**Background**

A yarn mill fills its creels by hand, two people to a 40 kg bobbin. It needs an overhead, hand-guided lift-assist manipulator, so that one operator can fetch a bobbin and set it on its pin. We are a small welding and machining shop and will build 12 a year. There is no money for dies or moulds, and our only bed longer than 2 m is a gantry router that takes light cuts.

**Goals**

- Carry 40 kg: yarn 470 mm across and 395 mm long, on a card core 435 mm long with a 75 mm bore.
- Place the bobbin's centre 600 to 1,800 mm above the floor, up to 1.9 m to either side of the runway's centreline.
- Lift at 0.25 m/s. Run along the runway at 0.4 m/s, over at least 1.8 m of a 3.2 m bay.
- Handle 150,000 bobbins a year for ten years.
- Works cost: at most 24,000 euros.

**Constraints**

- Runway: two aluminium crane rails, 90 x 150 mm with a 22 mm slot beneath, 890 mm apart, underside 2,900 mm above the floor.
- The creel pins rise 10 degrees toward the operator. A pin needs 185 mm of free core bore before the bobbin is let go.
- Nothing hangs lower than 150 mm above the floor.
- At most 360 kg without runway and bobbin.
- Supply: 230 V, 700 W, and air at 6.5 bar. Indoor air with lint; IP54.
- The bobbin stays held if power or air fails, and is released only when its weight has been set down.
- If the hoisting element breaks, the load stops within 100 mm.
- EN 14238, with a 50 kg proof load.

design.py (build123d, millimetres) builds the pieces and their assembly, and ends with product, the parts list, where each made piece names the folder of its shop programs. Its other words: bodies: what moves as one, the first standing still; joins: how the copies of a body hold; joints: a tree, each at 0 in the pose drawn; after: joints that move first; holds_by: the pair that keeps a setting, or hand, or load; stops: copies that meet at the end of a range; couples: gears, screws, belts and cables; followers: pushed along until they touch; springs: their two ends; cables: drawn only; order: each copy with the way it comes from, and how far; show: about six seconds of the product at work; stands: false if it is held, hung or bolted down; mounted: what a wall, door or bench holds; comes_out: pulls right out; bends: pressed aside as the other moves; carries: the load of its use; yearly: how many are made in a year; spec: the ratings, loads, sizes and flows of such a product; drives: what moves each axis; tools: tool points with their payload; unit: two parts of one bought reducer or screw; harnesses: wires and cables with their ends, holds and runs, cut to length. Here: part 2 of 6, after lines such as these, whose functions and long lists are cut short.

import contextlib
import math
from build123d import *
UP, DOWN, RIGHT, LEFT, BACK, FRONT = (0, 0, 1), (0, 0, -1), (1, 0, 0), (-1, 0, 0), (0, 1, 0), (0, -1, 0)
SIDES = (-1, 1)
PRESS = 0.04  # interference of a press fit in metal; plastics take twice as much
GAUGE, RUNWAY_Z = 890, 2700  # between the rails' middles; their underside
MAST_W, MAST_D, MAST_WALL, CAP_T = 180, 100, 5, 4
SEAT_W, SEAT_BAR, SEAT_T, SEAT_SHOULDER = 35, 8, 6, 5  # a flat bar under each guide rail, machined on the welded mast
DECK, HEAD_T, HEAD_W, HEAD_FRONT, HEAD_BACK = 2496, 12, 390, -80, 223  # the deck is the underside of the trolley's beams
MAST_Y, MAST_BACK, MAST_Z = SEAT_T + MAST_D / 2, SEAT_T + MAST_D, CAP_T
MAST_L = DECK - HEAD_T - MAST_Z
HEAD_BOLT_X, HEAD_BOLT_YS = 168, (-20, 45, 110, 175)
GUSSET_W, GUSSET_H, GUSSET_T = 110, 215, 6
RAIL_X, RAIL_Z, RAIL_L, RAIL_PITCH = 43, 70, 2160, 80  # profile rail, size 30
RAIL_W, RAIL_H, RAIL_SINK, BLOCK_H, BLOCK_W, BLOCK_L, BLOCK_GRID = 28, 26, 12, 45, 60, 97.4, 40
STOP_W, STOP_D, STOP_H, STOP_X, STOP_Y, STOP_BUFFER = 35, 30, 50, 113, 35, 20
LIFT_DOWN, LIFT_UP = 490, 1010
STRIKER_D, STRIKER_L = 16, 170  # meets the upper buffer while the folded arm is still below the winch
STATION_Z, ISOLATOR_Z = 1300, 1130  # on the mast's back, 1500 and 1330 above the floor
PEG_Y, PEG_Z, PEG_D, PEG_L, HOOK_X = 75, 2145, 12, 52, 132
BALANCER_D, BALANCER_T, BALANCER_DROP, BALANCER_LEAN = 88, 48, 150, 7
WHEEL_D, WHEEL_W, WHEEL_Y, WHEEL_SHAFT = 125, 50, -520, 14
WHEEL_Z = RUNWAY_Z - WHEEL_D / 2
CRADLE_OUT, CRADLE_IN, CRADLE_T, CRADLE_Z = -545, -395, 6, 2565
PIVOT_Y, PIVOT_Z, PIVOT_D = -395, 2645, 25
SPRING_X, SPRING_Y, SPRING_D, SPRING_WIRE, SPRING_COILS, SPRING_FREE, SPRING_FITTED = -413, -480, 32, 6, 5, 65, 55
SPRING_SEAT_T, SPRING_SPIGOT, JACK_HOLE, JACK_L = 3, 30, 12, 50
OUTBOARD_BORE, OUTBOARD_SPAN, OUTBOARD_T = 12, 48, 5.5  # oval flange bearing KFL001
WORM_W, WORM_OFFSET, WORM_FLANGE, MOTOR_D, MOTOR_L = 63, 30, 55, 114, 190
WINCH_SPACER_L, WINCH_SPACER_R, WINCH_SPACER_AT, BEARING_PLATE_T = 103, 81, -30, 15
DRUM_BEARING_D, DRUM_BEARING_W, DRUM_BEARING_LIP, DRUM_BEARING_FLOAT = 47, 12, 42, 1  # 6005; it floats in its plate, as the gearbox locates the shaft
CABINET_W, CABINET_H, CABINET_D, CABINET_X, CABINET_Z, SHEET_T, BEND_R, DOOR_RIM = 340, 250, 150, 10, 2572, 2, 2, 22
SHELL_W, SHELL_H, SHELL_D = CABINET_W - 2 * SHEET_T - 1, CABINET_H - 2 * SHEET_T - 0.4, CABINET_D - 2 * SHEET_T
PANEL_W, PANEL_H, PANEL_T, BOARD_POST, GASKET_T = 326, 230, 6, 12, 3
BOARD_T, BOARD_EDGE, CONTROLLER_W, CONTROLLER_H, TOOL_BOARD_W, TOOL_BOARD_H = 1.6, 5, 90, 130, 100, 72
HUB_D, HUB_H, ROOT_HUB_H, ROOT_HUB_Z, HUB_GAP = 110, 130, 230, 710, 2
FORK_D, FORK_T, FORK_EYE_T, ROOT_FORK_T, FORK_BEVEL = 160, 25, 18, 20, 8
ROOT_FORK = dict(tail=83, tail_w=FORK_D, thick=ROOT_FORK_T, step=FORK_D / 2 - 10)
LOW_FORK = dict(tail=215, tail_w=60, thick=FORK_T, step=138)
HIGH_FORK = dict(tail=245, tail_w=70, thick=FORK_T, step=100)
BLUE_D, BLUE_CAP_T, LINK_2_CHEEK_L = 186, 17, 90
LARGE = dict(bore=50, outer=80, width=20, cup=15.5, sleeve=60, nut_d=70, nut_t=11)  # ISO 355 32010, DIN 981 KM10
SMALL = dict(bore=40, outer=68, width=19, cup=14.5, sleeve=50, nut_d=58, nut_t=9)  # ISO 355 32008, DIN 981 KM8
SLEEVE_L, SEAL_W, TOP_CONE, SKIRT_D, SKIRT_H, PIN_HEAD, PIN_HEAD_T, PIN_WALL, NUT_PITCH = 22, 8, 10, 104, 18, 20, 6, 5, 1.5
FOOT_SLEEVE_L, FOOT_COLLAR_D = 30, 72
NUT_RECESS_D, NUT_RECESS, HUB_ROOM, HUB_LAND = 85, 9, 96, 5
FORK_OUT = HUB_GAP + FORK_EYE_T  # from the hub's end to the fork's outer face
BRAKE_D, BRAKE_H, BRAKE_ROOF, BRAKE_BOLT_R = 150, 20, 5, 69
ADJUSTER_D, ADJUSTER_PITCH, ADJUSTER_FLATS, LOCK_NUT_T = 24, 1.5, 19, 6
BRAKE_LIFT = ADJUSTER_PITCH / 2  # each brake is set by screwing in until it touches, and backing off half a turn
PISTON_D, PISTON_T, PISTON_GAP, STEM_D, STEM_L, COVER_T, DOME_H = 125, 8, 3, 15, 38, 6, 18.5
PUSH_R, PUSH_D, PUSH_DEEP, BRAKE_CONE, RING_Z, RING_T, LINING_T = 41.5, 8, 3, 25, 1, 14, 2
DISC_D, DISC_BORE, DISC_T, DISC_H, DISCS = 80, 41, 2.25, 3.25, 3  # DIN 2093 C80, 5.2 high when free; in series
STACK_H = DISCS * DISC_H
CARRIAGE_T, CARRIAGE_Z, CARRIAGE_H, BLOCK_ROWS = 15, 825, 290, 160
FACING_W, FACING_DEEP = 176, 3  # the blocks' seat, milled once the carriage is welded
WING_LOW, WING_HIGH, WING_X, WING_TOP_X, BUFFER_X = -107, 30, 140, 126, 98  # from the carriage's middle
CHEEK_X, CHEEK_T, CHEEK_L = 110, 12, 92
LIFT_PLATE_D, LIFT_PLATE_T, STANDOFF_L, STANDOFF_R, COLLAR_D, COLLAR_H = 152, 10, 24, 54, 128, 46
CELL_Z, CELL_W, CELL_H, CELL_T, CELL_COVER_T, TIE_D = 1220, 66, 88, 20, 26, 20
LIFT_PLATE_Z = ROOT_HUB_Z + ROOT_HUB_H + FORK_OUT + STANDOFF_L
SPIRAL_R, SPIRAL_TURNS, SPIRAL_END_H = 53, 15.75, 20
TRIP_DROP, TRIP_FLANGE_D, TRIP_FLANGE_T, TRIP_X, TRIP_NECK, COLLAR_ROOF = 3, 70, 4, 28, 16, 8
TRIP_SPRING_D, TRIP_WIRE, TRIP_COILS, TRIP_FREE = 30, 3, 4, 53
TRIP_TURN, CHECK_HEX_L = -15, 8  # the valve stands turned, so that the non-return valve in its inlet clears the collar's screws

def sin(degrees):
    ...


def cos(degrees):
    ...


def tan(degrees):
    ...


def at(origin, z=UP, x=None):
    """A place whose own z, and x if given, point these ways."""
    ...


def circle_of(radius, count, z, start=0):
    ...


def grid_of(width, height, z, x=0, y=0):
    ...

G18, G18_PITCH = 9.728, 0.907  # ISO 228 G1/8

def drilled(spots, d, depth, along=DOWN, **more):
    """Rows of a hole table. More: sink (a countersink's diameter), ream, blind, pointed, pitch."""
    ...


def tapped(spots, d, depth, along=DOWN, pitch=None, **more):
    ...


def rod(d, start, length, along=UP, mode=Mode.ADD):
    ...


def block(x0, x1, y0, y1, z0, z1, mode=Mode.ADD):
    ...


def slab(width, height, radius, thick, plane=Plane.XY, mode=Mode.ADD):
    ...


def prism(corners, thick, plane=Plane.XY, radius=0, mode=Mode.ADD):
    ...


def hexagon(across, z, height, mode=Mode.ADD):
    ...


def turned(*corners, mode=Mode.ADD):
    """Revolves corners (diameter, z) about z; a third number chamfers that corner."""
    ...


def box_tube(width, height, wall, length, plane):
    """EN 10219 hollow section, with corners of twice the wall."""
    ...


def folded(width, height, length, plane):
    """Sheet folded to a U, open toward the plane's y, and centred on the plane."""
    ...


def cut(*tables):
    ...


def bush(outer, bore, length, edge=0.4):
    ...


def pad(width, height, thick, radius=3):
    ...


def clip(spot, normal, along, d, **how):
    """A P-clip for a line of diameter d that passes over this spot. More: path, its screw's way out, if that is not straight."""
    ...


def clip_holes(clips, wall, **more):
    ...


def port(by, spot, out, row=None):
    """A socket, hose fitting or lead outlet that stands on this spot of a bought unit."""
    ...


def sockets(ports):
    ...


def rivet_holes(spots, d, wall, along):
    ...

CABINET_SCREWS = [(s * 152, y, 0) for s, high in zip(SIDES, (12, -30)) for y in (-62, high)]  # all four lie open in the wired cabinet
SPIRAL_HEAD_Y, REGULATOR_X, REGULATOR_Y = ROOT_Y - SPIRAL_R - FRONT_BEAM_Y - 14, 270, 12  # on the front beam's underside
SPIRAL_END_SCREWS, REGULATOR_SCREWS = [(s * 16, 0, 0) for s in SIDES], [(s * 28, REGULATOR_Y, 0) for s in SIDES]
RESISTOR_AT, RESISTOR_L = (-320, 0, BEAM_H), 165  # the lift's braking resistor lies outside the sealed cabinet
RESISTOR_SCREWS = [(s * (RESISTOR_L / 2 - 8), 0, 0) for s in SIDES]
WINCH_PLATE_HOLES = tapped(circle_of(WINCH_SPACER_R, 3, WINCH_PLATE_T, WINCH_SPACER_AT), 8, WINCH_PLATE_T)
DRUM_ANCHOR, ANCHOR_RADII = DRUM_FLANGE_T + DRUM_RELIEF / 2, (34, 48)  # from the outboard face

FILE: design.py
BEARING_PLATE_SCREWS = drilled([(*h["at"][:2], BEARING_PLATE_T) for h in WINCH_PLATE_HOLES], 9, BEARING_PLATE_T)
BEARING_PLATE_HOLES = BEARING_PLATE_SCREWS + drilled([(0, r, BEARING_PLATE_T) for r in ANCHOR_RADII], 8, BEARING_PLATE_T)  # a key reaches the rope's anchor through these
DRUM_BEARING_SEAT, DRUM_BEARING_DEEP = DRUM_BEARING_D, DRUM_BEARING_W + DRUM_BEARING_FLOAT  # H7


def bearing_plate_blank():
    with BuildPart() as part:
        prism([p[:2] for p in circle_of(WINCH_SPACER_R + 24, 3, 0, WINCH_SPACER_AT)], BEARING_PLATE_T, radius=12)
    return part.part


def make_bearing_plate():
    with BuildPart() as part:
        add(bearing_plate_blank())
        cut(BEARING_PLATE_HOLES, drilled([(0, 0, 0)], DRUM_BEARING_SEAT, DRUM_BEARING_DEEP, UP, sink=DRUM_BEARING_SEAT + 1), drilled([(0, 0, 0)], DRUM_BEARING_LIP, BEARING_PLATE_T, UP))
    return part.part


# ---------------------------------------------------------------- travel drive; its own z is the wheel's axis, from the worm box's face

CRADLE_W = CRADLE_IN - CRADLE_OUT
CRADLE_FRONT, CRADLE_BACK = -46, 72
WORM_SCREWS = circle_of(32.5, 4, 0, 45)
WORM_HOLES = tapped(WORM_SCREWS, 6, 11)
OUTBOARD_SCREWS = [(s * OUTBOARD_SPAN / 2, 0, 0) for s in SIDES]
CRADLE_CHEEK_HOLES = (drilled([(PIVOT_Y - WHEEL_Y, PIVOT_Z - WHEEL_Z, 0)], 12.5, CRADLE_T, UP) + drilled([(0, 0, 0)], 18, CRADLE_T, UP) + drilled(WORM_SCREWS, 6.6, CRADLE_T, UP)
                      + drilled(OUTBOARD_SCREWS, 8, CRADLE_T, UP))


def make_cradle_cheek():
    low, (x, y, _) = CRADLE_Z + CRADLE_T - WHEEL_Z, CRADLE_CHEEK_HOLES[0]["at"]
    with BuildPart() as part:
        prism([(CRADLE_FRONT, low), (CRADLE_BACK, low), (x + 20, y - 18), (x + 20, y + 16), (40, 38), (CRADLE_FRONT, 38)], CRADLE_T, radius=4)
        cut(CRADLE_CHEEK_HOLES)
    return part.part


def make_cradle_base():
    with BuildPart() as part:
        prism([(-8, CRADLE_FRONT), (CRADLE_W + 8, CRADLE_FRONT), (CRADLE_W + 8, CRADLE_BACK), (-8, CRADLE_BACK)], CRADLE_T, radius=4)
    return part.part


def make_pivot_sleeve():
    return bush(PIVOT_D, 12.2, CRADLE_W - 2 * CRADLE_T - 0.8)


def coil_spring(outer, wire, length):
    with BuildPart() as part:
        turned((outer - 2 * wire, 0), (outer, 0), (outer, length), (outer - 2 * wire, length))
    return part.part


def make_wheel_spring():
    return coil_spring(SPRING_D, SPRING_WIRE, SPRING_FITTED)


SPRING_SEAT_HOLES = drilled([(0, 0, -SPRING_SEAT_T)], 10.2, JACK_HOLE, UP, blind=True)


def make_spring_seat():
    """Slides in with the spring slack; the jacking screw then lifts it, to set the wheel's pressure or let it off."""
    spigot = SPRING_D - 2 * SPRING_WIRE - 0.4
    with BuildPart() as part:
        turned((0, -SPRING_SEAT_T), (SPRING_D + 2, -SPRING_SEAT_T, 0.5), (SPRING_D + 2, 0, 0.5), (spigot, 0), (spigot, SPRING_SPIGOT, 2), (0, SPRING_SPIGOT))
        cut(SPRING_SEAT_HOLES)
    return part.part


def make_outboard_housing():
    """Bolted on last, through wide holes, so that it follows the worm box's shaft."""
    with BuildPart() as part:
        prism([(-48, 0), (0, -20), (48, 0), (0, 20)], OUTBOARD_T, radius=10)
        rod(33, (0, 0, 0), 11.5)
        cut(drilled(OUTBOARD_SCREWS, 7, OUTBOARD_T, UP), drilled([(0, 0, 0)], 18.1, 11.5, UP))
    return part.part


OUTBOARD_RING_HOLES = tapped([(0, 9, 15)], 4, 4, FRONT)


def make_outboard_ring():
    with BuildPart() as part:
        turned((OUTBOARD_BORE, 1.5, 0.3), (18, 1.5), (18, 18, 0.3), (OUTBOARD_BORE, 18))
        cut(OUTBOARD_RING_HOLES)
    return part.part


WHEEL_AT = -GAUGE / 2 - CRADLE_OUT
WHEEL_HOLES = tapped([(0, 18, -WHEEL_W / 2 - 8)], 6, 11.5, FRONT)
MOTOR_AXIS = at((-WORM_FLANGE, -WORM_OFFSET, -WORM_W / 2), LEFT, BACK)


def make_drive_wheel():
    half = WHEEL_W / 2
    with BuildPart() as part:
        turned((WHEEL_SHAFT, -half - 16, 0.5), (36, -half - 16, 1), (36, 8 - half), (90, 8 - half), (94, -half), (WHEEL_D, -half, 2), (WHEEL_D, half, 2), (94, half), (90, half - 8), (WHEEL_SHAFT, half - 8))
        block(0, WHEEL_SHAFT / 2 + 2.3, -2.5, 2.5, -WHEEL_W, WHEEL_W, Mode.SUBTRACT)  # DIN 6885 keyway
        cut(WHEEL_HOLES)
    return part.part


def make_worm_box():
    with BuildPart() as part:
        slab(80, 97, 14, -WORM_W, Plane(at((0, -9, 0))))
        rod(56, (-30, -WORM_OFFSET, -WORM_W / 2), WORM_FLANGE - 36, LEFT)
        rod(90, (6 - WORM_FLANGE, -WORM_OFFSET, -WORM_W / 2), 6, LEFT)
        rod(55, (0, 0, -WORM_W), 3, DOWN)
        cut(WORM_HOLES, drilled([(0, 0, 0)], WHEEL_SHAFT + 0.06, WORM_W - 5))
    return part.part


def make_wheel_shaft():
    with BuildPart() as part:
        turned((0, 5 - WORM_W), (WHEEL_SHAFT - 0.02, 5 - WORM_W), (WHEEL_SHAFT - 0.02, CRADLE_W), (OUTBOARD_BORE - 0.02, CRADLE_W), (OUTBOARD_BORE - 0.02, CRADLE_W + 20, 1), (0, CRADLE_W + 20))
        block(0, WHEEL_SHAFT / 2 + 1.6, -2.48, 2.48, WHEEL_AT - 20, WHEEL_AT + 12)
    return part.part


TRAVEL_PORTS = {"power": port("lead", (-MOTOR_D / 2 - 20, 0, 22), DOWN)}


def make_travel_motor():
    with BuildPart() as part:
        turned((0, 0), (90, 0), (90, 10), (MOTOR_D - 20, 14), (MOTOR_D - 20, MOTOR_L - 60), (0, MOTOR_L - 60))
        with Locations((0, 0, 72)):
            with PolarLocations(MOTOR_D / 2 - 8, 20, 9):
                Box(12, 2.5, 108)
        slab(70, 70, 6, 46, Plane(at((12 - MOTOR_D / 2, 0, 57), LEFT, BACK)))  # terminal box
        rod(18, (-MOTOR_D / 2 - 14, 35, 57), 22, BACK)  # its spare gland
        sockets(TRAVEL_PORTS)
    return part.part


def make_fan_cowl():
    with BuildPart() as part:
        slab(MOTOR_D, MOTOR_D, 38, 60, Plane.XY.offset(MOTOR_L - 60))
        chamfer(part.edges().group_by(Axis.Z)[-1], 8)
        with Locations((0, 0, MOTOR_L)):
            with GridLocations(10, 10, 8, 8):
                Box(7, 7, 16, mode=Mode.SUBTRACT)
        rod(20, (0, 0, MOTOR_L), 8, DOWN)
    return part.part


# ---------------------------------------------------------------- cabinet; its own z points out through the door

BACK_GLANDS = {name: (-150 + 29 * k, 102, 0) for k, name in enumerate(("ends", "resistor", "motor", "encoder"))}
SIDE_GLAND_YS, SIDE_GLAND_Z = (78, 34, -10), 38
LEFT_GLANDS = {name: (-SHELL_W / 2, y, SIDE_GLAND_Z) for name, y in zip(("travel", "mains", "spare"), SIDE_GLAND_YS)}
RIGHT_GLANDS = {name: (SHELL_W / 2, y, SHELL_D - SIDE_GLAND_Z) for name, y in zip(("bus", "limit", "station"), SIDE_GLAND_YS)}
PANEL_SCREWS = [(-152, -100, 0), (152, -100, 0), (-152, 56, 0), (112, 100, 0)]  # from behind, above and below the beam
DOOR_SCREWS = [(x, s, SHELL_D - 10) for s in SIDES for x in (-130, 130)]
SHELL_HOLES = [h for x, s, z in DOOR_SCREWS for h in rivet_holes([(x, s * SHELL_H / 2, z)], 4, SHEET_T, (0, -s, 0))]
DOOR_HOLES = [h for x, s, z in DOOR_SCREWS for h in drilled([(x, s * CABINET_H / 2, z - CABINET_D)], 4.5, SHEET_T, (0, -s, 0))]
LAMP_AT, DISPLAY_AT, DISPLAY_CUT = (-92, 58, 0), (12, -72, 0), (34, 22)
DOOR_CORNER = 2 * (BEND_R + SHEET_T + 1)  # each rim is this much shorter than its side
GLAND_HOLE, BUTTON_HOLE = 16.3, 22.3  # M16 glands; IEC 60947-5-1 buttons and lamps


def make_cabinet_shell():
    with BuildPart() as part:
        folded(SHELL_H, SHELL_D, SHELL_W - 2 * SHEET_T, Plane.YZ)
        cut(SHELL_HOLES, drilled(CABINET_SCREWS, 9, SHEET_T, UP), drilled(PANEL_SCREWS, 5.5, SHEET_T, UP), drilled(BACK_GLANDS.values(), GLAND_HOLE, SHEET_T, UP))
    return part.part


def make_cabinet_side():
    """The same plate left and right, turned end for end."""
    with BuildPart() as part:
        slab(SHELL_D, SHELL_H, BEND_R + SHEET_T, SHEET_T)
        cut(drilled([(z - SHELL_D / 2, y, 0) for _, y, z in LEFT_GLANDS.values()], GLAND_HOLE, SHEET_T, UP))
    return part.part


def make_cabinet_door():
    with BuildPart() as part:
        folded(CABINET_H, DOOR_RIM, CABINET_W - DOOR_CORNER, Plane(at((0, 0, 0), LEFT, BACK)))
        folded(CABINET_W, DOOR_RIM, CABINET_H - DOOR_CORNER, Plane(at((0, 0, 0), BACK, RIGHT)))
        cut(DOOR_HOLES, drilled([LAMP_AT], BUTTON_HOLE, SHEET_T))
        slab(*DISPLAY_CUT, 1, -SHEET_T, Plane(at(DISPLAY_AT)), Mode.SUBTRACT)
    return part.part


def make_door_gasket():
    with BuildPart() as part:
        slab(SHELL_W - 1, SHELL_H - 1, 3, GASKET_T)
        slab(SHELL_W - 20, SHELL_H - 20, 3, GASKET_T, mode=Mode.SUBTRACT)
    return part.part


# The units on the mounting panel: middle, width, height, depth, sockets
UNITS = {
    "Inverter": ((-108, -41), 68, 128, 80, {"motor": port("pluggable 5.08 6", (20, 64, 50), BACK, UP), "mains": port("pluggable 5.08 3", (0, 0, 80), UP, BACK),
                                            "control": port("pluggable 3.81 8", (0, 32, 80), UP, RIGHT)}),
    "Servo drive": ((-42, -35), 47, 140, 105, {"motor": port("pluggable 5.08 6", (-14, 70, 65), BACK, UP), "encoder": port("pluggable 3.81 6", (13, 70, 65), BACK, UP),
                                               "mains": port("pluggable 5.08 3", (23.5, -41, 90), RIGHT, BACK), "control": port("pluggable 3.81 9", (23.5, 19, 90), RIGHT, BACK),
                                               "resistor": port("pluggable 5.08 3", (-23.5, 56, 94), LEFT, BACK)}),
    "Breaker": ((19, 72), 36, 64, 55, {"in": port("pluggable 5.08 2", (0, 18, 55), UP, BACK), "out": port("pluggable 5.08 2", (0, -18, 55), UP, BACK)}),
    "Contactor": ((-9, 72), 18, 64, 55, {name: port("pluggable 5.08 2", (0, y, 55), UP, BACK) for name, y in (("out", -22), ("in", 0), ("coil", 22))}),
    "Mains filter": ((12, -43), 44, 124, 35, {"earth": port("lead", (-16, 62, 20), BACK), "in": port("pluggable 5.08 2", (0, 48, 35), UP, BACK),
                                              **{name: port("pluggable 5.08 3", (8, y, 35), UP, BACK) for name, y in (("servo", -48), ("supply", -22), ("inverter", 4))}}),
    "Power supply": ((92, -66), 99, 76, 30, {"in": port("pluggable 5.08 3", (-20, -10, 30), UP, BACK), "out": port("pluggable 5.08 2", (25, 0, 30), UP, RIGHT)}),
    "Safety relay": ((50, 54), 23, 100, 91, {"all": port("pluggable 3.81 9", (0, 0, 91), UP, BACK)}),
}
UNIT_EAR, CONTROLLER_AT = 3, (112, 48)
EARTH_SCREWS = [(-125, 62, 0), (-32, 82, 0), (-80, 72, 0)]  # for the mains, the filter and the door
STAY_SCREW, DOOR_STUDS = (-24, 104, 0), [(-55, 92), (-24, 104)]  # the door's earth, and its stay cord


def ear_screws(height):
    return [(0, s * (height / 2 + 5), UNIT_EAR) for s in SIDES]


def unit_screws(name):
    return ear_screws(UNITS[name][2])


def board_screws(width, height):
    return grid_of(width - 2 * BOARD_EDGE, height - 2 * BOARD_EDGE, BOARD_T)


PANEL_HOLES = (tapped([(UNITS[n][0][0] + x, UNITS[n][0][1] + y, PANEL_T) for n in UNITS for x, y, _ in unit_screws(n)] + [(x, y, PANEL_T) for x, y, _ in [*EARTH_SCREWS, STAY_SCREW]], 4, PANEL_T)
               + tapped([(CONTROLLER_AT[0] + x, CONTROLLER_AT[1] + y, PANEL_T) for x, y, _ in board_screws(CONTROLLER_W, CONTROLLER_H)], 3, PANEL_T) + tapped(PANEL_SCREWS, 5, PANEL_T, UP))


def make_unit(name):
    _, width, height, depth, ports = UNITS[name]
    with BuildPart() as part:
        slab(width, height, 2, depth)
        slab(min(20, width - 2), height + 20, 2, UNIT_EAR)
        sockets(ports)
        cut(drilled(unit_screws(name), 4.5, UNIT_EAR))
    return part.part


def make_mounting_panel():
    """Lies flat on the bare back wall, which lies on the beam: the drives' heat goes out that way, and the box stays sealed."""
    x, y = PANEL_W / 2, PANEL_H / 2
    with BuildPart() as part:
        prism([(-x, -y), (x, -y), (x, y), (-44, y), (-44, 84), (-x, 84)], PANEL_T, radius=4)
        for u, s, _ in DOOR_SCREWS:
            slab(12, 20, 4, PANEL_T, Plane(at((u, s * y, 0))), Mode.SUBTRACT)  # lets it pass the door's nuts
        cut(PANEL_HOLES, drilled(CABINET_SCREWS, 9, PANEL_T, UP))
    return part.part


def make_blanking_plug():
    with BuildPart() as part:
        turned((0, -8), (16, -8, 0.8), (16, 0), (20, 0), (20, 4, 1), (0, 4))
        block(-6, 6, -1, 1, 2, 4, Mode.SUBTRACT)
    return part.part


def make_board_post():
    with BuildPart() as part:
        hexagon(5.5, 0, BOARD_POST)
        rod(3, (0, 0, 0), 5, DOWN)
        rod(3, (0, 0, BOARD_POST), 7, DOWN, Mode.SUBTRACT)
    return part.part


def bare_board(width, height):
    with BuildPart() as part:
        block(-width / 2, width / 2, -height / 2, height / 2, 0, BOARD_T)
        cut(drilled(board_screws(width, height), 3.2, BOARD_T))
    return part.part


def make_controller_board():
    return bare_board(CONTROLLER_W, CONTROLLER_H)


LAMP_PORTS = {"in": port("lead", (0, 0, -38), DOWN)}
DISPLAY_PORTS = {"in": port("lead", (0, 0, -16), DOWN)}


def make_lamp():
    with BuildPart() as part:
        turned((0, -38), (14, -38), (14, -26), (22, -26), (22, 0), (29, 0), (29, 3), (27, 3), (27, 12, 3), (0, 12))
        sockets(LAMP_PORTS)
    return part.part


def make_legend_plate():
    return pad(27, 18, 1, 1)


def make_display():
    with BuildPart() as part:
        slab(38, 28, 2, 3)
        slab(26, 12, 1, 0.5, Plane.XY.offset(2.5), Mode.SUBTRACT)
        slab(DISPLAY_CUT[0] - 0.3, DISPLAY_CUT[1] - 0.3, 1, -16)
        sockets(DISPLAY_PORTS)
    return part.part


RESISTOR_PORTS = {"in": port("lead", (RESISTOR_L / 2 - 16, 14, 18), RIGHT)}


def make_braking_resistor():
    with BuildPart() as part:
        slab(RESISTOR_L, 40, 4, UNIT_EAR)
        slab(RESISTOR_L - 32, 60, 2, 30)
        sockets(RESISTOR_PORTS)
        rod(6, (RESISTOR_L / 2 - 30, -14, 30), 3)  # resets the thermostat
        cut(drilled(RESISTOR_SCREWS, 4.5, UNIT_EAR, UP))
    return part.part


REGULATOR_PORTS = {"in": port("fitting", (20, 0, 20), RIGHT), "out": port("fitting", (-20, 0, 20), LEFT)}


def make_regulator():
    with BuildPart() as part:
        slab(68, 16, 3, UNIT_EAR, Plane(at((0, REGULATOR_Y, 0))))
        slab(40, 40, 4, 36)
        turned((0, 36), (34, 36), (34, 66, 6), (8, 66), (8, 72), (0, 72))  # bowl and drain
        rod(28, (0, -20, 18), 24, FRONT)  # knob
        sockets(REGULATOR_PORTS)
        cut(drilled(REGULATOR_SCREWS, 4.5, UNIT_EAR, UP))
    return part.part


# ---------------------------------------------------------------- mast

RAIL_SCREWS = [RAIL_PITCH * (k + 0.5) for k in range(RAIL_L // RAIL_PITCH)]
LOW_STOP_Z = CARRIAGE_Z + WING_LOW - LIFT_DOWN - STOP_BUFFER
HIGH_STOP_Z = CARRIAGE_Z + WING_HIGH + STRIKER_L + LIFT_UP + STOP_BUFFER
LIMIT_Z, LIMIT_SCREWS, LIMIT_T = HIGH_STOP_Z - 40, [(0, s * 10, 0) for s in SIDES], 14  # the striker trips it 20 before the buffer
LIMIT_SINK = 4.5  # the screws' heads lie below its face, which the striker passes 4 clear
LIMIT_PORTS = {"out": port("lead", (13, 0, 6), RIGHT)}
MAST_CLIPS = {name: clip((MAST_W / 2, 4, z - MAST_Z), RIGHT, UP, 6) for name, z in (("low", 2190), ("high", 2340))}
# The boxes on the mast's back: width, height, depth. Their cables come down the mast in conduits, and enter from behind
STATION, ISOLATOR, ENTRY_D, ENTRY_L = (68, 106, 53), (80, 110, 60), 16, 8
STATION_PORTS = {"in": port("lead", (-18, 0, -ENTRY_L), DOWN)}
ISOLATOR_PORTS = {name: port("lead", (x, 0, -ENTRY_L), DOWN) for name, x in (("in", 26), ("out", 0))}
MAST_HOLES = (tapped([(s * RAIL_X, -MAST_D / 2, RAIL_Z + z - MAST_Z) for s in SIDES for z in RAIL_SCREWS], 8, MAST_WALL, BACK)
              + tapped([(0, MAST_D / 2, z + y - MAST_Z) for z, size in ((STATION_Z, STATION), (ISOLATOR_Z, ISOLATOR)) for _, y, _ in ear_screws(size[1])], 4, MAST_WALL, FRONT)
              + drilled([(-p["spot"][0], MAST_D / 2, z - MAST_Z) for z, ports in ((STATION_Z, STATION_PORTS), (ISOLATOR_Z, ISOLATOR_PORTS)) for p in ports.values()], ENTRY_D + 1, MAST_WALL, FRONT)
              + [h for s in SIDES for h in tapped([(s * MAST_W / 2, PEG_Y - MAST_Y, PEG_Z - MAST_Z)], 6, MAST_WALL, (-s, 0, 0))]
              + tapped([(MAST_W / 2, STOP_Y - MAST_Y, LIMIT_Z + y - MAST_Z) for _, y, _ in LIMIT_SCREWS], 4, MAST_WALL, LEFT) + clip_holes(MAST_CLIPS, MAST_WALL))


def make_mast_tube():
    with BuildPart() as part:
        box_tube(MAST_W, MAST_D, MAST_WALL, MAST_L, Plane.XY)
        cut(MAST_HOLES)
    return part.part


SEAT_HOLES = tapped([(x, 0, 0) for x in RAIL_SCREWS], 8, SEAT_T)
SEAT_EDGES = RAIL_W / 2 + SEAT_SHOULDER - SEAT_W, RAIL_W / 2 + SEAT_SHOULDER


def make_rail_seat():
    """The guide rail lies on its face and against its shoulder; the rail's screws are tapped through it and the mast's wall."""
    with BuildPart() as part:
        block(0, RAIL_L, *SEAT_EDGES, -SEAT_T, SEAT_BAR - SEAT_T)
        block(0, RAIL_L, SEAT_EDGES[0], RAIL_W / 2, 0, SEAT_BAR, Mode.SUBTRACT)
        cut(SEAT_HOLES)
    return part.part


def mast_box(size, ports):
    width, height, depth = size
    with BuildPart() as part:
        slab(width, height, 6, depth)
        chamfer(part.edges().group_by(Axis.Z)[-1], 2)
        slab(20, height + 20, 2, UNIT_EAR)
        for p in ports.values():
            rod(ENTRY_D, p["spot"], ENTRY_L)
        sockets(ports)
        cut(drilled(ear_screws(height), 4.5, UNIT_EAR))
    return part.part


def make_stop_station():
    return mast_box(STATION, STATION_PORTS)


def make_station_mushroom():
    with BuildPart() as part:
        turned((0, 0), (29.5, 0), (29.5, 11, 1), (18, 11), (18, 18), (40, 18, 1), (40, 34, 6), (0, 34))
    return part.part


def make_reset_key():
    with BuildPart() as part:
        turned((0, 0), (29.5, 0), (29.5, 11, 1), (23, 11), (23, 9), (0, 9))
    return part.part


def make_isolator():
    return mast_box(ISOLATOR, ISOLATOR_PORTS)


def make_isolator_knob():
    with BuildPart() as part:
        rod(52, (0, 0, 0), 8)
        slab(12, 50, 4, 28)
        cut(drilled([(-6, 12, 18)], 8, 12, RIGHT))  # for a padlock
    return part.part


def make_limit_switch():
    with BuildPart() as part:
        slab(26, 30, 2, LIMIT_T)
        sockets(LIMIT_PORTS)
        cut(drilled(LIMIT_SCREWS, 4.5, LIMIT_T, UP), drilled([(x, y, LIMIT_T) for x, y, _ in LIMIT_SCREWS], 7.5, LIMIT_SINK))
    return part.part


def make_mast_cap():
    with BuildPart() as part:
        slab(MAST_W - 4, MAST_D - 4, 10, CAP_T)
        cut(drilled([(0, 0, CAP_T)], 8, CAP_T))  # drain
    return part.part


HEAD_BOLTS = [(s * HEAD_BOLT_X, y, 0) for s in SIDES for y in HEAD_BOLT_YS]
HEAD_CLIPS = {"mains": clip((-75, 195, HEAD_T), UP, BACK, 8)}
GLAND_BAR_L, GLAND_BAR_W, GLAND_BAR_T, GLAND_BAR_Y, GLAND_PITCH = 180, 30, 15, 48, 32
GLAND_BAR_SCREWS = [(s * (GLAND_BAR_L / 2 - 9), 0, 0) for s in SIDES]
MAST_GLANDS = {name: (k * GLAND_PITCH, 0, GLAND_BAR_T) for k, name in enumerate(("feed", "mains", "station"), -1)}
GLAND_BAR_HOLES = tapped(MAST_GLANDS.values(), 16, GLAND_BAR_T, pitch=1.5) + drilled(GLAND_BAR_SCREWS, 6.6, GLAND_BAR_T, UP)
CONDUIT_D, CONDUIT_BORE, CONDUIT_THREAD, CONDUIT_SHORT = 16, 13, 6, 66  # each ends this far above its box's entry
CONDUITS = {"Long conduit": DECK - ISOLATOR_Z - CONDUIT_SHORT, "Short conduit": DECK - STATION_Z - CONDUIT_SHORT}
HEAD_HOLES = clip_holes(HEAD_CLIPS, HEAD_T) + tapped([(x, GLAND_BAR_Y, HEAD_T) for x, _, _ in GLAND_BAR_SCREWS], 6, HEAD_T)


def make_head_plate():
    with BuildPart() as part:
        slab(HEAD_W, HEAD_BACK - HEAD_FRONT, 10, HEAD_T, Plane(at((0, (HEAD_BACK + HEAD_FRONT) / 2, 0))))
        slab(MAST_W - 40, MAST_D - 40, 15, HEAD_T, Plane(at((0, MAST_Y, 0))), Mode.SUBTRACT)
        slab(90, 80, 15, HEAD_T, Plane(at((0, (MAST_BACK + HEAD_BACK) / 2, 0))), Mode.SUBTRACT)  # lightens it between the rear gussets
        cut(drilled(HEAD_BOLTS, 17.5, HEAD_T, UP), HEAD_HOLES)
    return part.part


def make_gland_bar():
    """Bridges the head plate's window. In each thread a gland takes a cable's weight from above, and its conduit hangs beneath."""
    with BuildPart() as part:
        block(-GLAND_BAR_L / 2, GLAND_BAR_L / 2, -GLAND_BAR_W / 2, GLAND_BAR_W / 2, 0, GLAND_BAR_T)
        cut(GLAND_BAR_HOLES)
    return part.part


def make_conduit(length):
    with BuildPart() as part:
        turned((CONDUIT_BORE, -length, 1.5), (CONDUIT_D + 3, -length, 1), (CONDUIT_D + 3, 15 - length), (CONDUIT_D, 15 - length), (CONDUIT_D, CONDUIT_THREAD, 0.5), (CONDUIT_BORE, CONDUIT_THREAD, 0.5))
    return part.part


def make_gusset():
    with BuildPart() as part:
        prism([(0, 0), (0, -GUSSET_H), (8, -GUSSET_H), (GUSSET_W, -8), (GUSSET_W, 0)], GUSSET_T)
    return part.part


STOP_HOLES = tapped([(STOP_X - MAST_W / 2, 0, 0)], 6, 12, blind=True)


def make_stop_block():
    with BuildPart() as part:
        block(0, STOP_W, -STOP_D / 2, STOP_D / 2, -STOP_H, 0)
        cut(STOP_HOLES)
    return part.part


def rail_section(play):
    w, waist = RAIL_W / 2 + play, 10.25 + play
    half = [(w, -play), (w, 11.7), (waist, 15), (waist, 17.7), (w, 20.8), (w, RAIL_H - 1.3 + play), (w - 1.3, RAIL_H + play)]
    return half + [(-x, y) for x, y in reversed(half)]


def make_guide_rail():
    with BuildPart() as part:
        prism(rail_section(0), RAIL_L, Plane.YZ)
        with Locations(*[(x, 0, RAIL_H) for x in RAIL_SCREWS]):
            CounterBoreHole(4.5, 7, RAIL_SINK, RAIL_H)
    return part.part


BLOCK_HOLES = tapped(grid_of(BLOCK_GRID, BLOCK_GRID, BLOCK_H), 8, 11)
CATCH_HOLES = tapped([(s * 14, 0, BLOCK_H) for s in SIDES], 8, 11)
CATCH_W = 84
CATCH_PORTS = {side: {name: port("fitting", (7 * way[0], side * (CATCH_W / 2 + 8), z), way) for name, (z, way) in fittings.items()}
               for side, fittings in ((1, {"in": (20, LEFT), "out": (35, RIGHT)}), (-1, {"in": (35, RIGHT)}))}

CATCH_TAPS = {1: [], -1: tapped([(-7, -CATCH_W / 2 - 9, 22)], G18, 7, RIGHT, G18_PITCH)}  # for the pressure switch, at the far end of the line
CATCH_SWITCH_D, CATCH_SWITCH_L = 16, 42
CATCH_SWITCH_PORTS = {"out": port("lead", (0, 0, CATCH_SWITCH_L), UP)}


def make_guide_block():
    with BuildPart() as part:
        block(-35, 35, -BLOCK_W / 2, BLOCK_W / 2, 6, BLOCK_H)
        block(-BLOCK_L / 2, BLOCK_L / 2, 1 - BLOCK_W / 2, BLOCK_W / 2 - 1, 6, BLOCK_H - 2)
        prism(rail_section(0.1), BLOCK_L, Plane.YZ.offset(-BLOCK_L / 2), mode=Mode.SUBTRACT)
        cut(BLOCK_HOLES)
    return part.part


def make_rail_catch(side):
    """Springs clamp it on the rail unless air holds it open. If the rope fails, the two hold 5 kN against a weight of 1.6"""
    with BuildPart() as part:
        block(-27, 27, -CATCH_W / 2, CATCH_W / 2, 6, BLOCK_H)
        prism(rail_section(0.3), BLOCK_L, Plane.YZ.offset(-BLOCK_L / 2), mode=Mode.SUBTRACT)
        block(-7, 7, side * CATCH_W / 2, side * (CATCH_W / 2 + 17), 12, 41)
        sockets(CATCH_PORTS[side])
        cut(CATCH_HOLES, CATCH_TAPS[side])
    return part.part


def make_catch_switch():
    """Opens under 5.5 bar, before the catches bite at 4.5."""
    with BuildPart() as part:
        turned((0, -6), (G18, -6, 0.5), (G18, 0), (CATCH_SWITCH_D - 2, 0), (CATCH_SWITCH_D - 2, 3), (CATCH_SWITCH_D, 3, 0.5), (CATCH_SWITCH_D, CATCH_SWITCH_L - 8), (0, CATCH_SWITCH_L - 8))
        hexagon(13, CATCH_SWITCH_L - 8, 8)
        sockets(CATCH_SWITCH_PORTS)
    return part.part


def make_peg():
    with BuildPart() as part:
        turned((6.6, 0), (PEG_D + 2, 0, 0.4), (PEG_D + 2, PEG_L - 4), (28, PEG_L - 4), (28, PEG_L, 0.5), (6.6, PEG_L))
    return part.part


def make_balancer_hook():
    """Ring and swivel link; the origin is the peg's axis, which runs along x."""
    with BuildPart() as part:
        with Locations(at((0, 0, PEG_D / 2 + 1 - 12), RIGHT, BACK)):
            Torus(15, 3)
        with BuildSketch(Plane.XZ):
            with Locations((0, -46)):
                SlotOverall(56, 24, rotation=90)
                SlotOverall(44, 12, rotation=90, mode=Mode.SUBTRACT)
        extrude(amount=2.5, both=True)
        rod(12, (0, 0, -71), 13, DOWN)
    return part.part


def make_balancer():
    """A pear-shaped case round the spring drum, which lies to the outer side of the hook."""
    x = BALANCER_DROP * sin(BALANCER_LEAN)
    with BuildPart() as part:
        with BuildSketch(Plane.XZ) as pear:
            with Locations((x, -BALANCER_DROP)):
                Circle(BALANCER_D / 2)
            Polygon((-16, -84), (x - BALANCER_D / 2 + 1, -BALANCER_DROP), (x + 31, 29 - BALANCER_DROP), (17, -84), align=None)
            fillet(pear.vertices().filter_by(lambda v: v.Y > 1 - BALANCER_DROP), 13)
        extrude(amount=BALANCER_T / 2, both=True)
        fillet([e for f in part.faces().filter_by(Axis.Y) for e in f.edges()], 12)
    return part.part


# ---------------------------------------------------------------- carriage and rope end

BLOCKS = [(i * RAIL_X, j * BLOCK_ROWS / 2) for j in reversed(SIDES) for i in SIDES]
CARRIAGE_SCREWS = drilled([p for x, y in BLOCKS for p in grid_of(BLOCK_GRID, BLOCK_GRID, CARRIAGE_T, x, y)] + [(s * RAIL_X, h["at"][0], CARRIAGE_T) for s in SIDES for h in CATCH_HOLES], 9, CARRIAGE_T)
ROOT_BUFFERS = tapped([(s * BUFFER_X, 0, CARRIAGE_T) for s in SIDES], 8, CARRIAGE_T)
CARRIAGE_CLIPS = {"catch": clip((-FORK_D / 2 - 2, CARRIAGE_H / 2 - 14, -1), LEFT, BACK, 6)}  # on the left edge
CARRIAGE_CLIP_HOLES = clip_holes(CARRIAGE_CLIPS, 6, blind=True)
CARRIAGE_HOLES = CARRIAGE_SCREWS + ROOT_BUFFERS + CARRIAGE_CLIP_HOLES


def carriage_blank():
    x, y = FORK_D / 2 + 2, CARRIAGE_H / 2
    half = [(x, -y), (x, WING_LOW), (WING_X, WING_LOW), (WING_TOP_X, WING_HIGH), (x, WING_HIGH), (x, y)]
    with BuildPart() as part:
        prism(half + [(-u, v) for u, v in reversed(half)], CARRIAGE_T, radius=4)
    return part.part


def make_carriage_plate():
    with BuildPart() as part:
        add(carriage_blank())
        block(-FACING_W / 2, FACING_W / 2, -CARRIAGE_H, CARRIAGE_H, 0, FACING_DEEP, Mode.SUBTRACT)
        cut(CARRIAGE_HOLES)
    return part.part


# The left balancer's eye goes into the cheek's face, the right one's into its edge; the striker stands on the right cheek.
CHEEK_Y = FACING_DEEP - BLOCK_H
CHEEK_HOLES = (tapped([(CHEEK_L - 48, 14, 0)], 8, CHEEK_T, UP) + tapped([(CHEEK_L, 20, CHEEK_T / 2)], 8, 16, LEFT, blind=True)
               + tapped([(STOP_Y - CHEEK_Y, WING_HIGH - WING_LOW, CHEEK_T / 2)], 8, 18, FRONT, blind=True))
STRIKER_THREAD, STRIKER_HOLES = (8, -16, -3), drilled([(0, STRIKER_D / 2, 20)], 6, STRIKER_D, FRONT)  # a tommy bar tightens it


def make_striker():
    d, start, end = STRIKER_THREAD
    with BuildPart() as part:
        turned((0, start), (d, start, 0.8), (d, end), (d - 1.8, end), (d - 1.8, 0), (STRIKER_D, 0, 0.4), (STRIKER_D, STRIKER_L, 1), (0, STRIKER_L))
        cut(STRIKER_HOLES)
    return part.part


def make_carriage_cheek():
    with BuildPart() as part:
        block(0, CHEEK_L, 0, WING_HIGH - WING_LOW, 0, CHEEK_T)
        fillet(part.edges().filter_by(Axis.Z).group_by(Axis.X)[-1], 3)
        cut(CHEEK_HOLES)
    return part.part


STANDOFFS = circle_of(STANDOFF_R, 4, 0, 45)
FOOT_X = 2 - SPIRAL_R
COLLAR_HOLES = (drilled(STANDOFFS, 9, COLLAR_H, UP) + tapped([(FOOT_X, x, COLLAR_H) for x, _, _ in SPIRAL_END_SCREWS], 4, 10, blind=True)
                + tapped([(TRIP_X, 0, COLLAR_H)], TRIP_NECK, COLLAR_ROOF, pitch=1.5))
TIE_GUIDE = TIE_D + 0.5


def make_standoff():
    return bush(16, 9, STANDOFF_L)


def make_lift_plate():
    with BuildPart() as part:
        rod(LIFT_PLATE_D, (0, 0, 0), LIFT_PLATE_T)
        cut(drilled(STANDOFFS, 9, LIFT_PLATE_T, UP), drilled([(0, 0, 0)], TIE_GUIDE, LIFT_PLATE_T, UP))
    return part.part


def make_collar():
    rings = [corner for z in (13, 29) for corner in ((COLLAR_D, z), (COLLAR_D - 4, z), (COLLAR_D - 4, z + 4), (COLLAR_D, z + 4))]
    with BuildPart() as part:
        turned((84, 0, 1), (COLLAR_D, 0, 1), *rings, (COLLAR_D, COLLAR_H, 1), (TIE_GUIDE, COLLAR_H, 0.5), (TIE_GUIDE, COLLAR_H - COLLAR_ROOF, 0.5), (84, COLLAR_H - COLLAR_ROOF))
        cut(COLLAR_HOLES)
    return part.part


TRIP_TOP = LIFT_PLATE_T + TRIP_DROP + TRIP_FLANGE_T  # the trip flange's upper face, from the lift plate's underside
TRIP_DEEP = LIFT_PLATE_T + COLLAR_H - TRIP_TOP  # and from the collar's top
TRIP_FITTED = TRIP_DEEP - COLLAR_ROOF


def make_trip_flange():
    """Slides in the lift plate; the washer under it carries the carriage."""
    low = TRIP_TOP - TRIP_FLANGE_T
    with BuildPart() as part:
        turned((12.2, 0, 0.4), (TIE_D, 0, 0.4), (TIE_D, low), (TRIP_FLANGE_D, low, 0.5), (TRIP_FLANGE_D, TRIP_TOP, 0.5), (12.2, TRIP_TOP, 0.4))
    return part.part


def make_trip_spring():
    return coil_spring(TRIP_SPRING_D, TRIP_WIRE, TRIP_FITTED)


TRIP_PORTS = {"out": port("fitting", (0, 12, 14), BACK)}
TRIP_INLET = tapped([(0, -12, 14)], G18, 7, BACK, G18_PITCH)
CHECK_PORTS = {"in": port("fitting", (0, 0, CHECK_HEX_L), UP)}


def make_trip_valve():
    """Feeds the catches only while the taut rope holds its plunger in."""
    with BuildPart() as part:
        slab(22, 24, 3, 22)
        turned((0, 4 - TRIP_DEEP), (TRIP_NECK - 2, 4 - TRIP_DEEP, 1), (TRIP_NECK - 2, -COLLAR_ROOF), (TRIP_NECK, -COLLAR_ROOF), (TRIP_NECK, 0), (0, 0))
        rod(10, (0, 0, 22), 6)  # exhaust silencer
        sockets(TRIP_PORTS)
        cut(drilled([(0, 0, -TRIP_DEEP)], 6.1, 20, UP), TRIP_INLET)
    return part.part


def make_check_valve():
    """Keeps the catches' air while the swivel brakes fill from the same line."""
    with BuildPart() as part:
        turned((0, -6), (G18, -6, 0.5), (G18, 0), (0, 0))
        hexagon(13, 0, CHECK_HEX_L)
        sockets(CHECK_PORTS)
    return part.part


def make_trip_plunger():
    with BuildPart() as part:
        turned((0, -TRIP_DEEP), (6, -TRIP_DEEP, 0.8), (6, 20 - TRIP_DEEP), (0, 20 - TRIP_DEEP))
    return part.part


THIN_NUT = 6
TIE_L = CELL_Z - THIN_NUT - LIFT_PLATE_Z - TRIP_TOP
TIE_HOLES = tapped([(0, 0, 0)], 12, 24, UP, blind=True) + tapped([(0, 0, TIE_L)], 12, 24, blind=True)


def make_tie_rod():
    with BuildPart() as part:
        turned((0, 0), (TIE_D, 0, 1), (TIE_D, TIE_L, 1), (0, TIE_L))
        cut(TIE_HOLES)
    return part.part


COVER_SCREWS, COVER_GAP = [(s * 20, -28) for s in SIDES], 1  # both in the load end
CELL_HOLES = (tapped([(0, 0, CELL_H)], 12, 22) + [h for s in SIDES for h in tapped([(s * CELL_T / 2, s * u, CELL_H / 2 + v) for u, v in COVER_SCREWS], 4, 9, (-s, 0, 0))])
CELL_PORTS = {"out": port("lead", (0, -24, 0), DOWN)}


def make_load_cell():
    with BuildPart() as part:
        slab(CELL_W, CELL_H, 6, CELL_T, Plane(at((-CELL_T / 2, 0, CELL_H / 2), RIGHT, BACK)))
        turned((0, -20), (12, -20, 1), (12, 0), (0, 0))
        sockets(CELL_PORTS)
        cut(CELL_HOLES, drilled([(-CELL_T / 2, 0, CELL_H / 2)], 30, CELL_T, RIGHT))
    return part.part


TERMINAL_L = 62


def make_rope_terminal():
    with BuildPart() as part:
        turned((0, -18), (12, -18, 1), (12, 10), (9, 10), (9, TERMINAL_L, 1.5), (0, TERMINAL_L))
        hexagon(12, 10, 8)
    return part.part


def make_cell_cover():
    """Stands on two pads on the cell's load end, and clear of the rest, so that no load goes round the flexure."""
    with BuildPart() as part:
        slab(CELL_W - 2, CELL_H - 2, 12, CELL_COVER_T - COVER_GAP, Plane.XY.offset(COVER_GAP))
        fillet(part.edges().group_by(Axis.Z)[-1], 10)
        slab(CELL_W - 12, CELL_H - 12, 8, CELL_COVER_T - 5, mode=Mode.SUBTRACT)
        for spot in COVER_SCREWS:
            slab(18, 22, 8, CELL_COVER_T - 4 - COVER_GAP, Plane(at((*spot, COVER_GAP))))
            rod(15, (*spot, 0), COVER_GAP)
        cut(drilled([(*s, 0) for s in COVER_SCREWS], 4.5, CELL_COVER_T, UP), drilled([(*s, 18) for s in COVER_SCREWS], 8, CELL_COVER_T, UP))
    return part.part


FOOT_PORTS = {"air": port("fitting", (-22, 6, 14), LEFT), "bus": port("lead", (-22, -5, 14), LEFT), "cell": port("M8 4", (0, -20, SPIRAL_END_H), UP),
              "spiral air": port("fitting", (22, 6, 14), RIGHT), "spiral bus": port("lead", (22, -5, 14), RIGHT), "trip": port("fitting", (-22, -19, 14), LEFT),
              "catch": port("M8 3", (6, 12, 10), BACK)}
HEAD_PORTS = {"air": port("fitting", (22, -9, 10), RIGHT), "bus": port("M12 12", (22, 11, 10), RIGHT), "spiral air": port("fitting", (-22, -16, 12), LEFT), "spiral bus": port("lead", (-22, -5, 12), LEFT)}


def spiral_end(front, back, ports):
    with BuildPart() as part:
        slab(44, back - front, 4, SPIRAL_END_H, Plane(at((0, (front + back) / 2, 0))))
        sockets(ports)
        cut(drilled(SPIRAL_END_SCREWS, 4.5, SPIRAL_END_H, UP))
    return part.part


def make_spiral_foot():
    return spiral_end(-28, 12, FOOT_PORTS)


def make_spiral_head():
    return spiral_end(-22, 22, HEAD_PORTS)


# ---------------------------------------------------------------- swivels J1 to J3; a fork plate lies on its outer face

BRAKE_BOLTS, PUSH_PINS = circle_of(BRAKE_BOLT_R, 4, 0, 45), circle_of(PUSH_R, 4, 0)
FORK_CLIPS = {"hose": clip((-160, -34, 0), DOWN, RIGHT, 6), "trunk": clip((-200, 22, 0), DOWN, LEFT, 10)}


def dowel_spot(size, z):
    return circle_of(size["bore"] / 2 + PIN_HEAD / 4, 1, z, 45)


def lower_fork_holes(size):
    return (tapped(BRAKE_BOLTS, 6, FORK_EYE_T, UP) + drilled(PUSH_PINS, PUSH_D, FORK_EYE_T, UP, ream=True) + drilled(dowel_spot(size, PIN_HEAD_T), 5, FORK_EYE_T - PIN_HEAD_T, UP, ream=True))


ROOT_LOWER_HOLES = LOW_LOWER_HOLES = lower_fork_holes(LARGE)
ROOT_UPPER_HOLES = tapped(STANDOFFS, 8, FORK_EYE_T, UP)
HIGH_LOWER_HOLES = lower_fork_holes(SMALL) + clip_holes(FORK_CLIPS, 9, blind=True)
HIGH_UPPER_HOLES = tapped(BRAKE_BOLTS, 6, FORK_EYE_T, UP)


def lower_eye(size):
    """Bore, recess and its depth, for the pin and its head."""
    return size["bore"], size["bore"] + PIN_HEAD + 0.5, PIN_HEAD_T


def upper_eye(size):
    """Bore, recess and its depth, for the sleeve and the locknut."""
    return size["sleeve"], NUT_RECESS_D, NUT_RECESS


def fork_blank(tail, tail_w, thick, **_):
    lean = math.degrees(math.atan2(tail_w / 2, -tail) - math.acos(FORK_D / 2 / math.hypot(tail, tail_w / 2)))
    x, y = FORK_D / 2 * cos(lean), FORK_D / 2 * sin(lean)
    with BuildPart() as part:
        with BuildSketch():
            with BuildLine():
                Polyline((x, y), (-tail, tail_w / 2), (-tail, -tail_w / 2), (x, -y))
                ThreePointArc((x, -y), (FORK_D / 2, 0), (x, y))
            make_face()
        extrude(amount=thick)
    return part.part


def fork_plate(form, eye, holes=()):
    bore, recess, deep = eye
    with BuildPart() as part:
        add(fork_blank(**form))
        if form is not ROOT_FORK:
            chamfer(part.edges().filter_by(Axis.Y).group_by(Axis.Z)[0], FORK_BEVEL)
        block(-form["step"], FORK_D, -FORK_D, FORK_D, FORK_EYE_T, form["thick"], Mode.SUBTRACT)
        cut(drilled([(0, 0, 0)], recess, deep, UP), drilled([(0, 0, deep)], bore, FORK_EYE_T, UP, sink=bore + 1), holes)
    return part.part


def make_root_lower_fork():
    return fork_plate(ROOT_FORK, lower_eye(LARGE), ROOT_LOWER_HOLES)


def make_root_upper_fork():
    return fork_plate(ROOT_FORK, upper_eye(LARGE), ROOT_UPPER_HOLES)


def make_low_lower_fork():
    return fork_plate(LOW_FORK, lower_eye(LARGE), LOW_LOWER_HOLES)


def make_low_upper_fork():
    return fork_plate(LOW_FORK, upper_eye(LARGE))


def make_high_lower_fork():
    return fork_plate(HIGH_FORK, lower_eye(SMALL), HIGH_LOWER_HOLES)


def make_high_upper_fork():
    return fork_plate(HIGH_FORK, upper_eye(SMALL), HIGH_UPPER_HOLES)


def cup_seats(size, height):
    """Heights of the two shoulders in a hub."""
    return FOOT_SLEEVE_L - HUB_GAP + size["width"], height - TOP_CONE - size["width"]


def brake_cone(z, lining=0):
    """Diameter of the cone in a hub's lower end at this height, or of a lining's inside."""
    return SKIRT_D - 2 * z * tan(BRAKE_CONE) - 2 * lining / cos(BRAKE_CONE)


def hub(size, height):
    seat, (low, high) = size["outer"] - PRESS, cup_seats(size, height)
    with BuildPart() as part:
        turned((SKIRT_D, 0), (HUB_D, 0, 0.5), (HUB_D, height, 1), (seat, height, 1), (seat, high), (seat - 8, high), (seat - 8, high - HUB_LAND), (HUB_ROOM, high - HUB_LAND),
               (HUB_ROOM, low + HUB_LAND), (seat - 8, low + HUB_LAND), (seat - 8, low), (seat, low), (seat, SKIRT_H, 1), (brake_cone(SKIRT_H), SKIRT_H))
    return part.part


def make_root_hub():
    return hub(LARGE, ROOT_HUB_H)


def make_low_hub():
    return hub(LARGE, HUB_H)


def make_high_hub():
    return hub(SMALL, HUB_H)


def nut_seat(height):
    return height - TOP_CONE + SLEEVE_L


def nut_thread(size, seat):
    """Diameter, start and end of the thread for a locknut that bears at this height."""
    return size["bore"], seat - 1, seat + size["nut_t"] + 2


def threaded_end(size, seat):
    """Corners of a journal's end: the relief, then the locknut's thread."""
    d, start, end = nut_thread(size, seat)
    return (d - 0.02, start - 4), (d - 2.6, start - 4), (d - 2.6, start), (d, start), (d, end, 1.2)


def pin_holes(size):
    return drilled(dowel_spot(size, -FORK_OUT), 5, PIN_HEAD_T, UP, ream=True)


def pin_bore(size):
    return size["bore"] - 2 * PIN_WALL


def joint_pin(size, height):
    head, bore, end = size["bore"] + PIN_HEAD, pin_bore(size), threaded_end(size, nut_seat(height))
    with BuildPart() as part:
        turned((bore, -FORK_OUT, 0.5), (head, -FORK_OUT, 0.5), (head, PIN_HEAD_T - FORK_OUT, 0.5), (size["bore"] - 0.02, PIN_HEAD_T - FORK_OUT), *end, (bore, end[-1][1], 0.5))
        cut(pin_holes(size))
    return part.part


def make_root_pin():
    return joint_pin(LARGE, ROOT_HUB_H)


def make_low_pin():
    return joint_pin(LARGE, HUB_H)


def make_high_pin():
    return joint_pin(SMALL, HUB_H)


def make_large_sleeve():
    return bush(LARGE["sleeve"] - 0.04, LARGE["bore"] + 0.04, SLEEVE_L, 1)


def make_small_sleeve():
    return bush(SMALL["sleeve"] - 0.04, SMALL["bore"] + 0.04, SLEEVE_L, 1)


def foot_sleeve(size):
    """The seal's lip holds it in the hub, and its collar the lined ring, while the link slides into its fork; the collar's chamfer leads it in."""
    bore, track = size["bore"] + 0.04, size["sleeve"] - 0.04
    with BuildPart() as part:
        turned((bore, 0, 1), (FOOT_COLLAR_D, 0, 1), (FOOT_COLLAR_D, HUB_GAP), (track, HUB_GAP), (track, FOOT_SLEEVE_L, 1), (bore, FOOT_SLEEVE_L, 1))
    return part.part


def make_large_foot_sleeve():
    return foot_sleeve(LARGE)


def make_small_foot_sleeve():
    return foot_sleeve(SMALL)


def make_nut_cover():
    seat = NUT_RECESS_D + 4 * PRESS  # its thin skirt gives
    with BuildPart() as part:
        turned((seat - 7, -7), (seat, -7, 0.8), (seat, 0), (NUT_RECESS_D + 7, 0), (NUT_RECESS_D + 7, 8, 5), (0, 8), (0, 5.5), (seat - 7, 5.5))
    return part.part


def make_plug(bore):
    with BuildPart() as part:
        ribs = [corner for z in (-7, -4) for corner in ((bore - 0.4, z), (bore + 0.8, z + 2), (bore - 0.4, z + 2))]
        turned((bore - 4, -8), (bore - 0.4, -8, 0.5), *ribs, (bore - 0.4, 0), (bore + 5, 0), (bore + 3, 2), (0, 3), (0, 0), (bore - 4, 0))
    return part.part


RING_HOLES = drilled(PUSH_PINS, PUSH_D + 0.2, PUSH_DEEP, UP, blind=True) + tapped([(x, y, PUSH_DEEP) for x, y, _ in PUSH_PINS], 4, 6.5, UP, blind=True)
PISTON_Z = -FORK_OUT - BRAKE_ROOF - PISTON_GAP  # from the hub's lower end
GLAND_SEAT_D, GLAND_SEAT = 10.4, 2  # for O-rings 8 x 1.5
PUSH_L, PUSH_BORE, PUSH_SUNK = RING_Z + PUSH_DEEP - PISTON_Z + GLAND_SEAT, 4.3, 0.3


def make_pressure_ring():
    """The hub's cone centres it, and the push pins clock it."""
    land = brake_cone(RING_Z + 1, LINING_T)
    with BuildPart() as part:
        turned((66, 0, 0.5), (land, 0, 0.3), (land, 1), (brake_cone(RING_Z + RING_T, LINING_T), RING_T), (66, RING_T, 0.5))
        cut(RING_HOLES)
    return part.part


def make_lining():
    with BuildPart() as part:
        turned(*[(brake_cone(RING_Z + z, thick), z) for z, thick in ((0, LINING_T), (0, 0), (RING_T, 0), (RING_T, LINING_T))])
    return part.part


def make_push_pin():
    """Slides in the fork. A screw through it clamps it between piston and ring, so that it pulls as well as pushes."""
    return bush(PUSH_D - 0.05, PUSH_BORE, PUSH_L, 0.3)


BRAKE_BODY_HOLES = drilled(BRAKE_BOLTS, 6.6, BRAKE_H, UP) + drilled(PUSH_PINS, PUSH_D + 0.2, BRAKE_ROOF, UP) + drilled(PUSH_PINS, GLAND_SEAT_D, GLAND_SEAT, UP, blind=True)


def brake_body(outer, edge):
    """The cylinder of a brake; its own z points down, away from the fork."""
    with BuildPart() as part:
        turned((0, 0), (outer, 0, edge), (outer, BRAKE_H, edge), (PISTON_D, BRAKE_H, 1), (PISTON_D, BRAKE_ROOF), (0, BRAKE_ROOF))
        cut(BRAKE_BODY_HOLES)
    return part.part


def make_brake_body():
    return brake_body(BRAKE_D, 1)


def make_blue_brake_body():
    return brake_body(BLUE_D, 2.5)


PISTON_END = PISTON_T + STEM_L
PISTON_HOLES = drilled([(0, 0, 0)], 5, PISTON_END - 8, UP) + tapped([(0, 0, PISTON_END)], G18, 8, pitch=G18_PITCH, blind=True)
PISTON_SEATS = drilled(PUSH_PINS, GLAND_SEAT_D, GLAND_SEAT, UP, blind=True)
PISTON_SCREWS = drilled([(x, y, PISTON_T) for x, y, _ in PUSH_PINS], PUSH_BORE, PISTON_T - GLAND_SEAT, sink=8.96 + 2 * PUSH_SUNK)


def make_brake_piston():
    """Air comes in through the stem."""
    outer, groove, land = PISTON_D - 0.15, PISTON_D - 4.8, (PISTON_T - 3.5) / 2
    with BuildPart() as part:
        turned((0, 0), (outer, 0, 0.5), (outer, land), (groove, land), (groove, PISTON_T - land), (outer, PISTON_T - land), (outer, PISTON_T, 0.5),
               (STEM_D - 0.2, PISTON_T), (STEM_D - 0.2, PISTON_END, 0.8), (0, PISTON_END))
        cut(PISTON_HOLES, PISTON_SEATS, PISTON_SCREWS)
    return part.part


def make_disc_spring():
    """Three discs in series, from the outer edge on the piston to the inner edge on the adjuster; one solid"""
    with BuildPart() as part:
        for k in range(DISCS):
            rim, way = ((k + 1) * DISC_H, -1) if k % 2 else (k * DISC_H, 1)
            turned(*[(d, rim + way * z) for d, z in ((DISC_D - 2, 0), (DISC_D, 0), (DISC_D, DISC_T), (DISC_BORE + 2, DISC_H), (DISC_BORE, DISC_H), (DISC_BORE, DISC_H - DISC_T))][::way])
    return part.part


# The adjuster's and the cover's heights count from the cover's seat on the body.
STACK_END = BRAKE_ROOF + PISTON_GAP + PISTON_T + STACK_H - BRAKE_H
ADJUSTER_FLANGE_D, ADJUSTER_FLANGE_T, ADJUSTER_CORE, ADJUSTER_FLATS_L = 46, 2.5, ADJUSTER_D - 2.5, 5
ADJUSTER_THREAD = ADJUSTER_D, STACK_END + ADJUSTER_FLANGE_T + 3, DOME_H + LOCK_NUT_T + 2.5
ADJUSTER_END = ADJUSTER_THREAD[2] + ADJUSTER_FLATS_L


def make_brake_adjuster():
    """Guides and backs the springs, and its nose ends the piston's stroke: one setting restores both the force and the lift."""
    (d, start, end), nose, back = ADJUSTER_THREAD, STACK_END - STACK_H + BRAKE_LIFT, STACK_END + ADJUSTER_FLANGE_T
    with BuildPart() as part:
        turned((STEM_D, nose, 0.5), (DISC_BORE - 0.4, nose, 0.5), (DISC_BORE - 0.4, STACK_END), (ADJUSTER_FLANGE_D, STACK_END), (ADJUSTER_FLANGE_D, back, 0.5), (ADJUSTER_CORE, back),
               (ADJUSTER_CORE, start), (d, start), (d, end - 1.25), (ADJUSTER_CORE, end), (ADJUSTER_CORE, ADJUSTER_END, 0.4), (STEM_D, ADJUSTER_END, 0.4))
        for s in SIDES:
            block(-d, d, s * ADJUSTER_FLATS / 2, s * d, end, ADJUSTER_END, Mode.SUBTRACT)
    return part.part


COVER_HOLES = drilled(BRAKE_BOLTS, 6.6, COVER_T, UP)
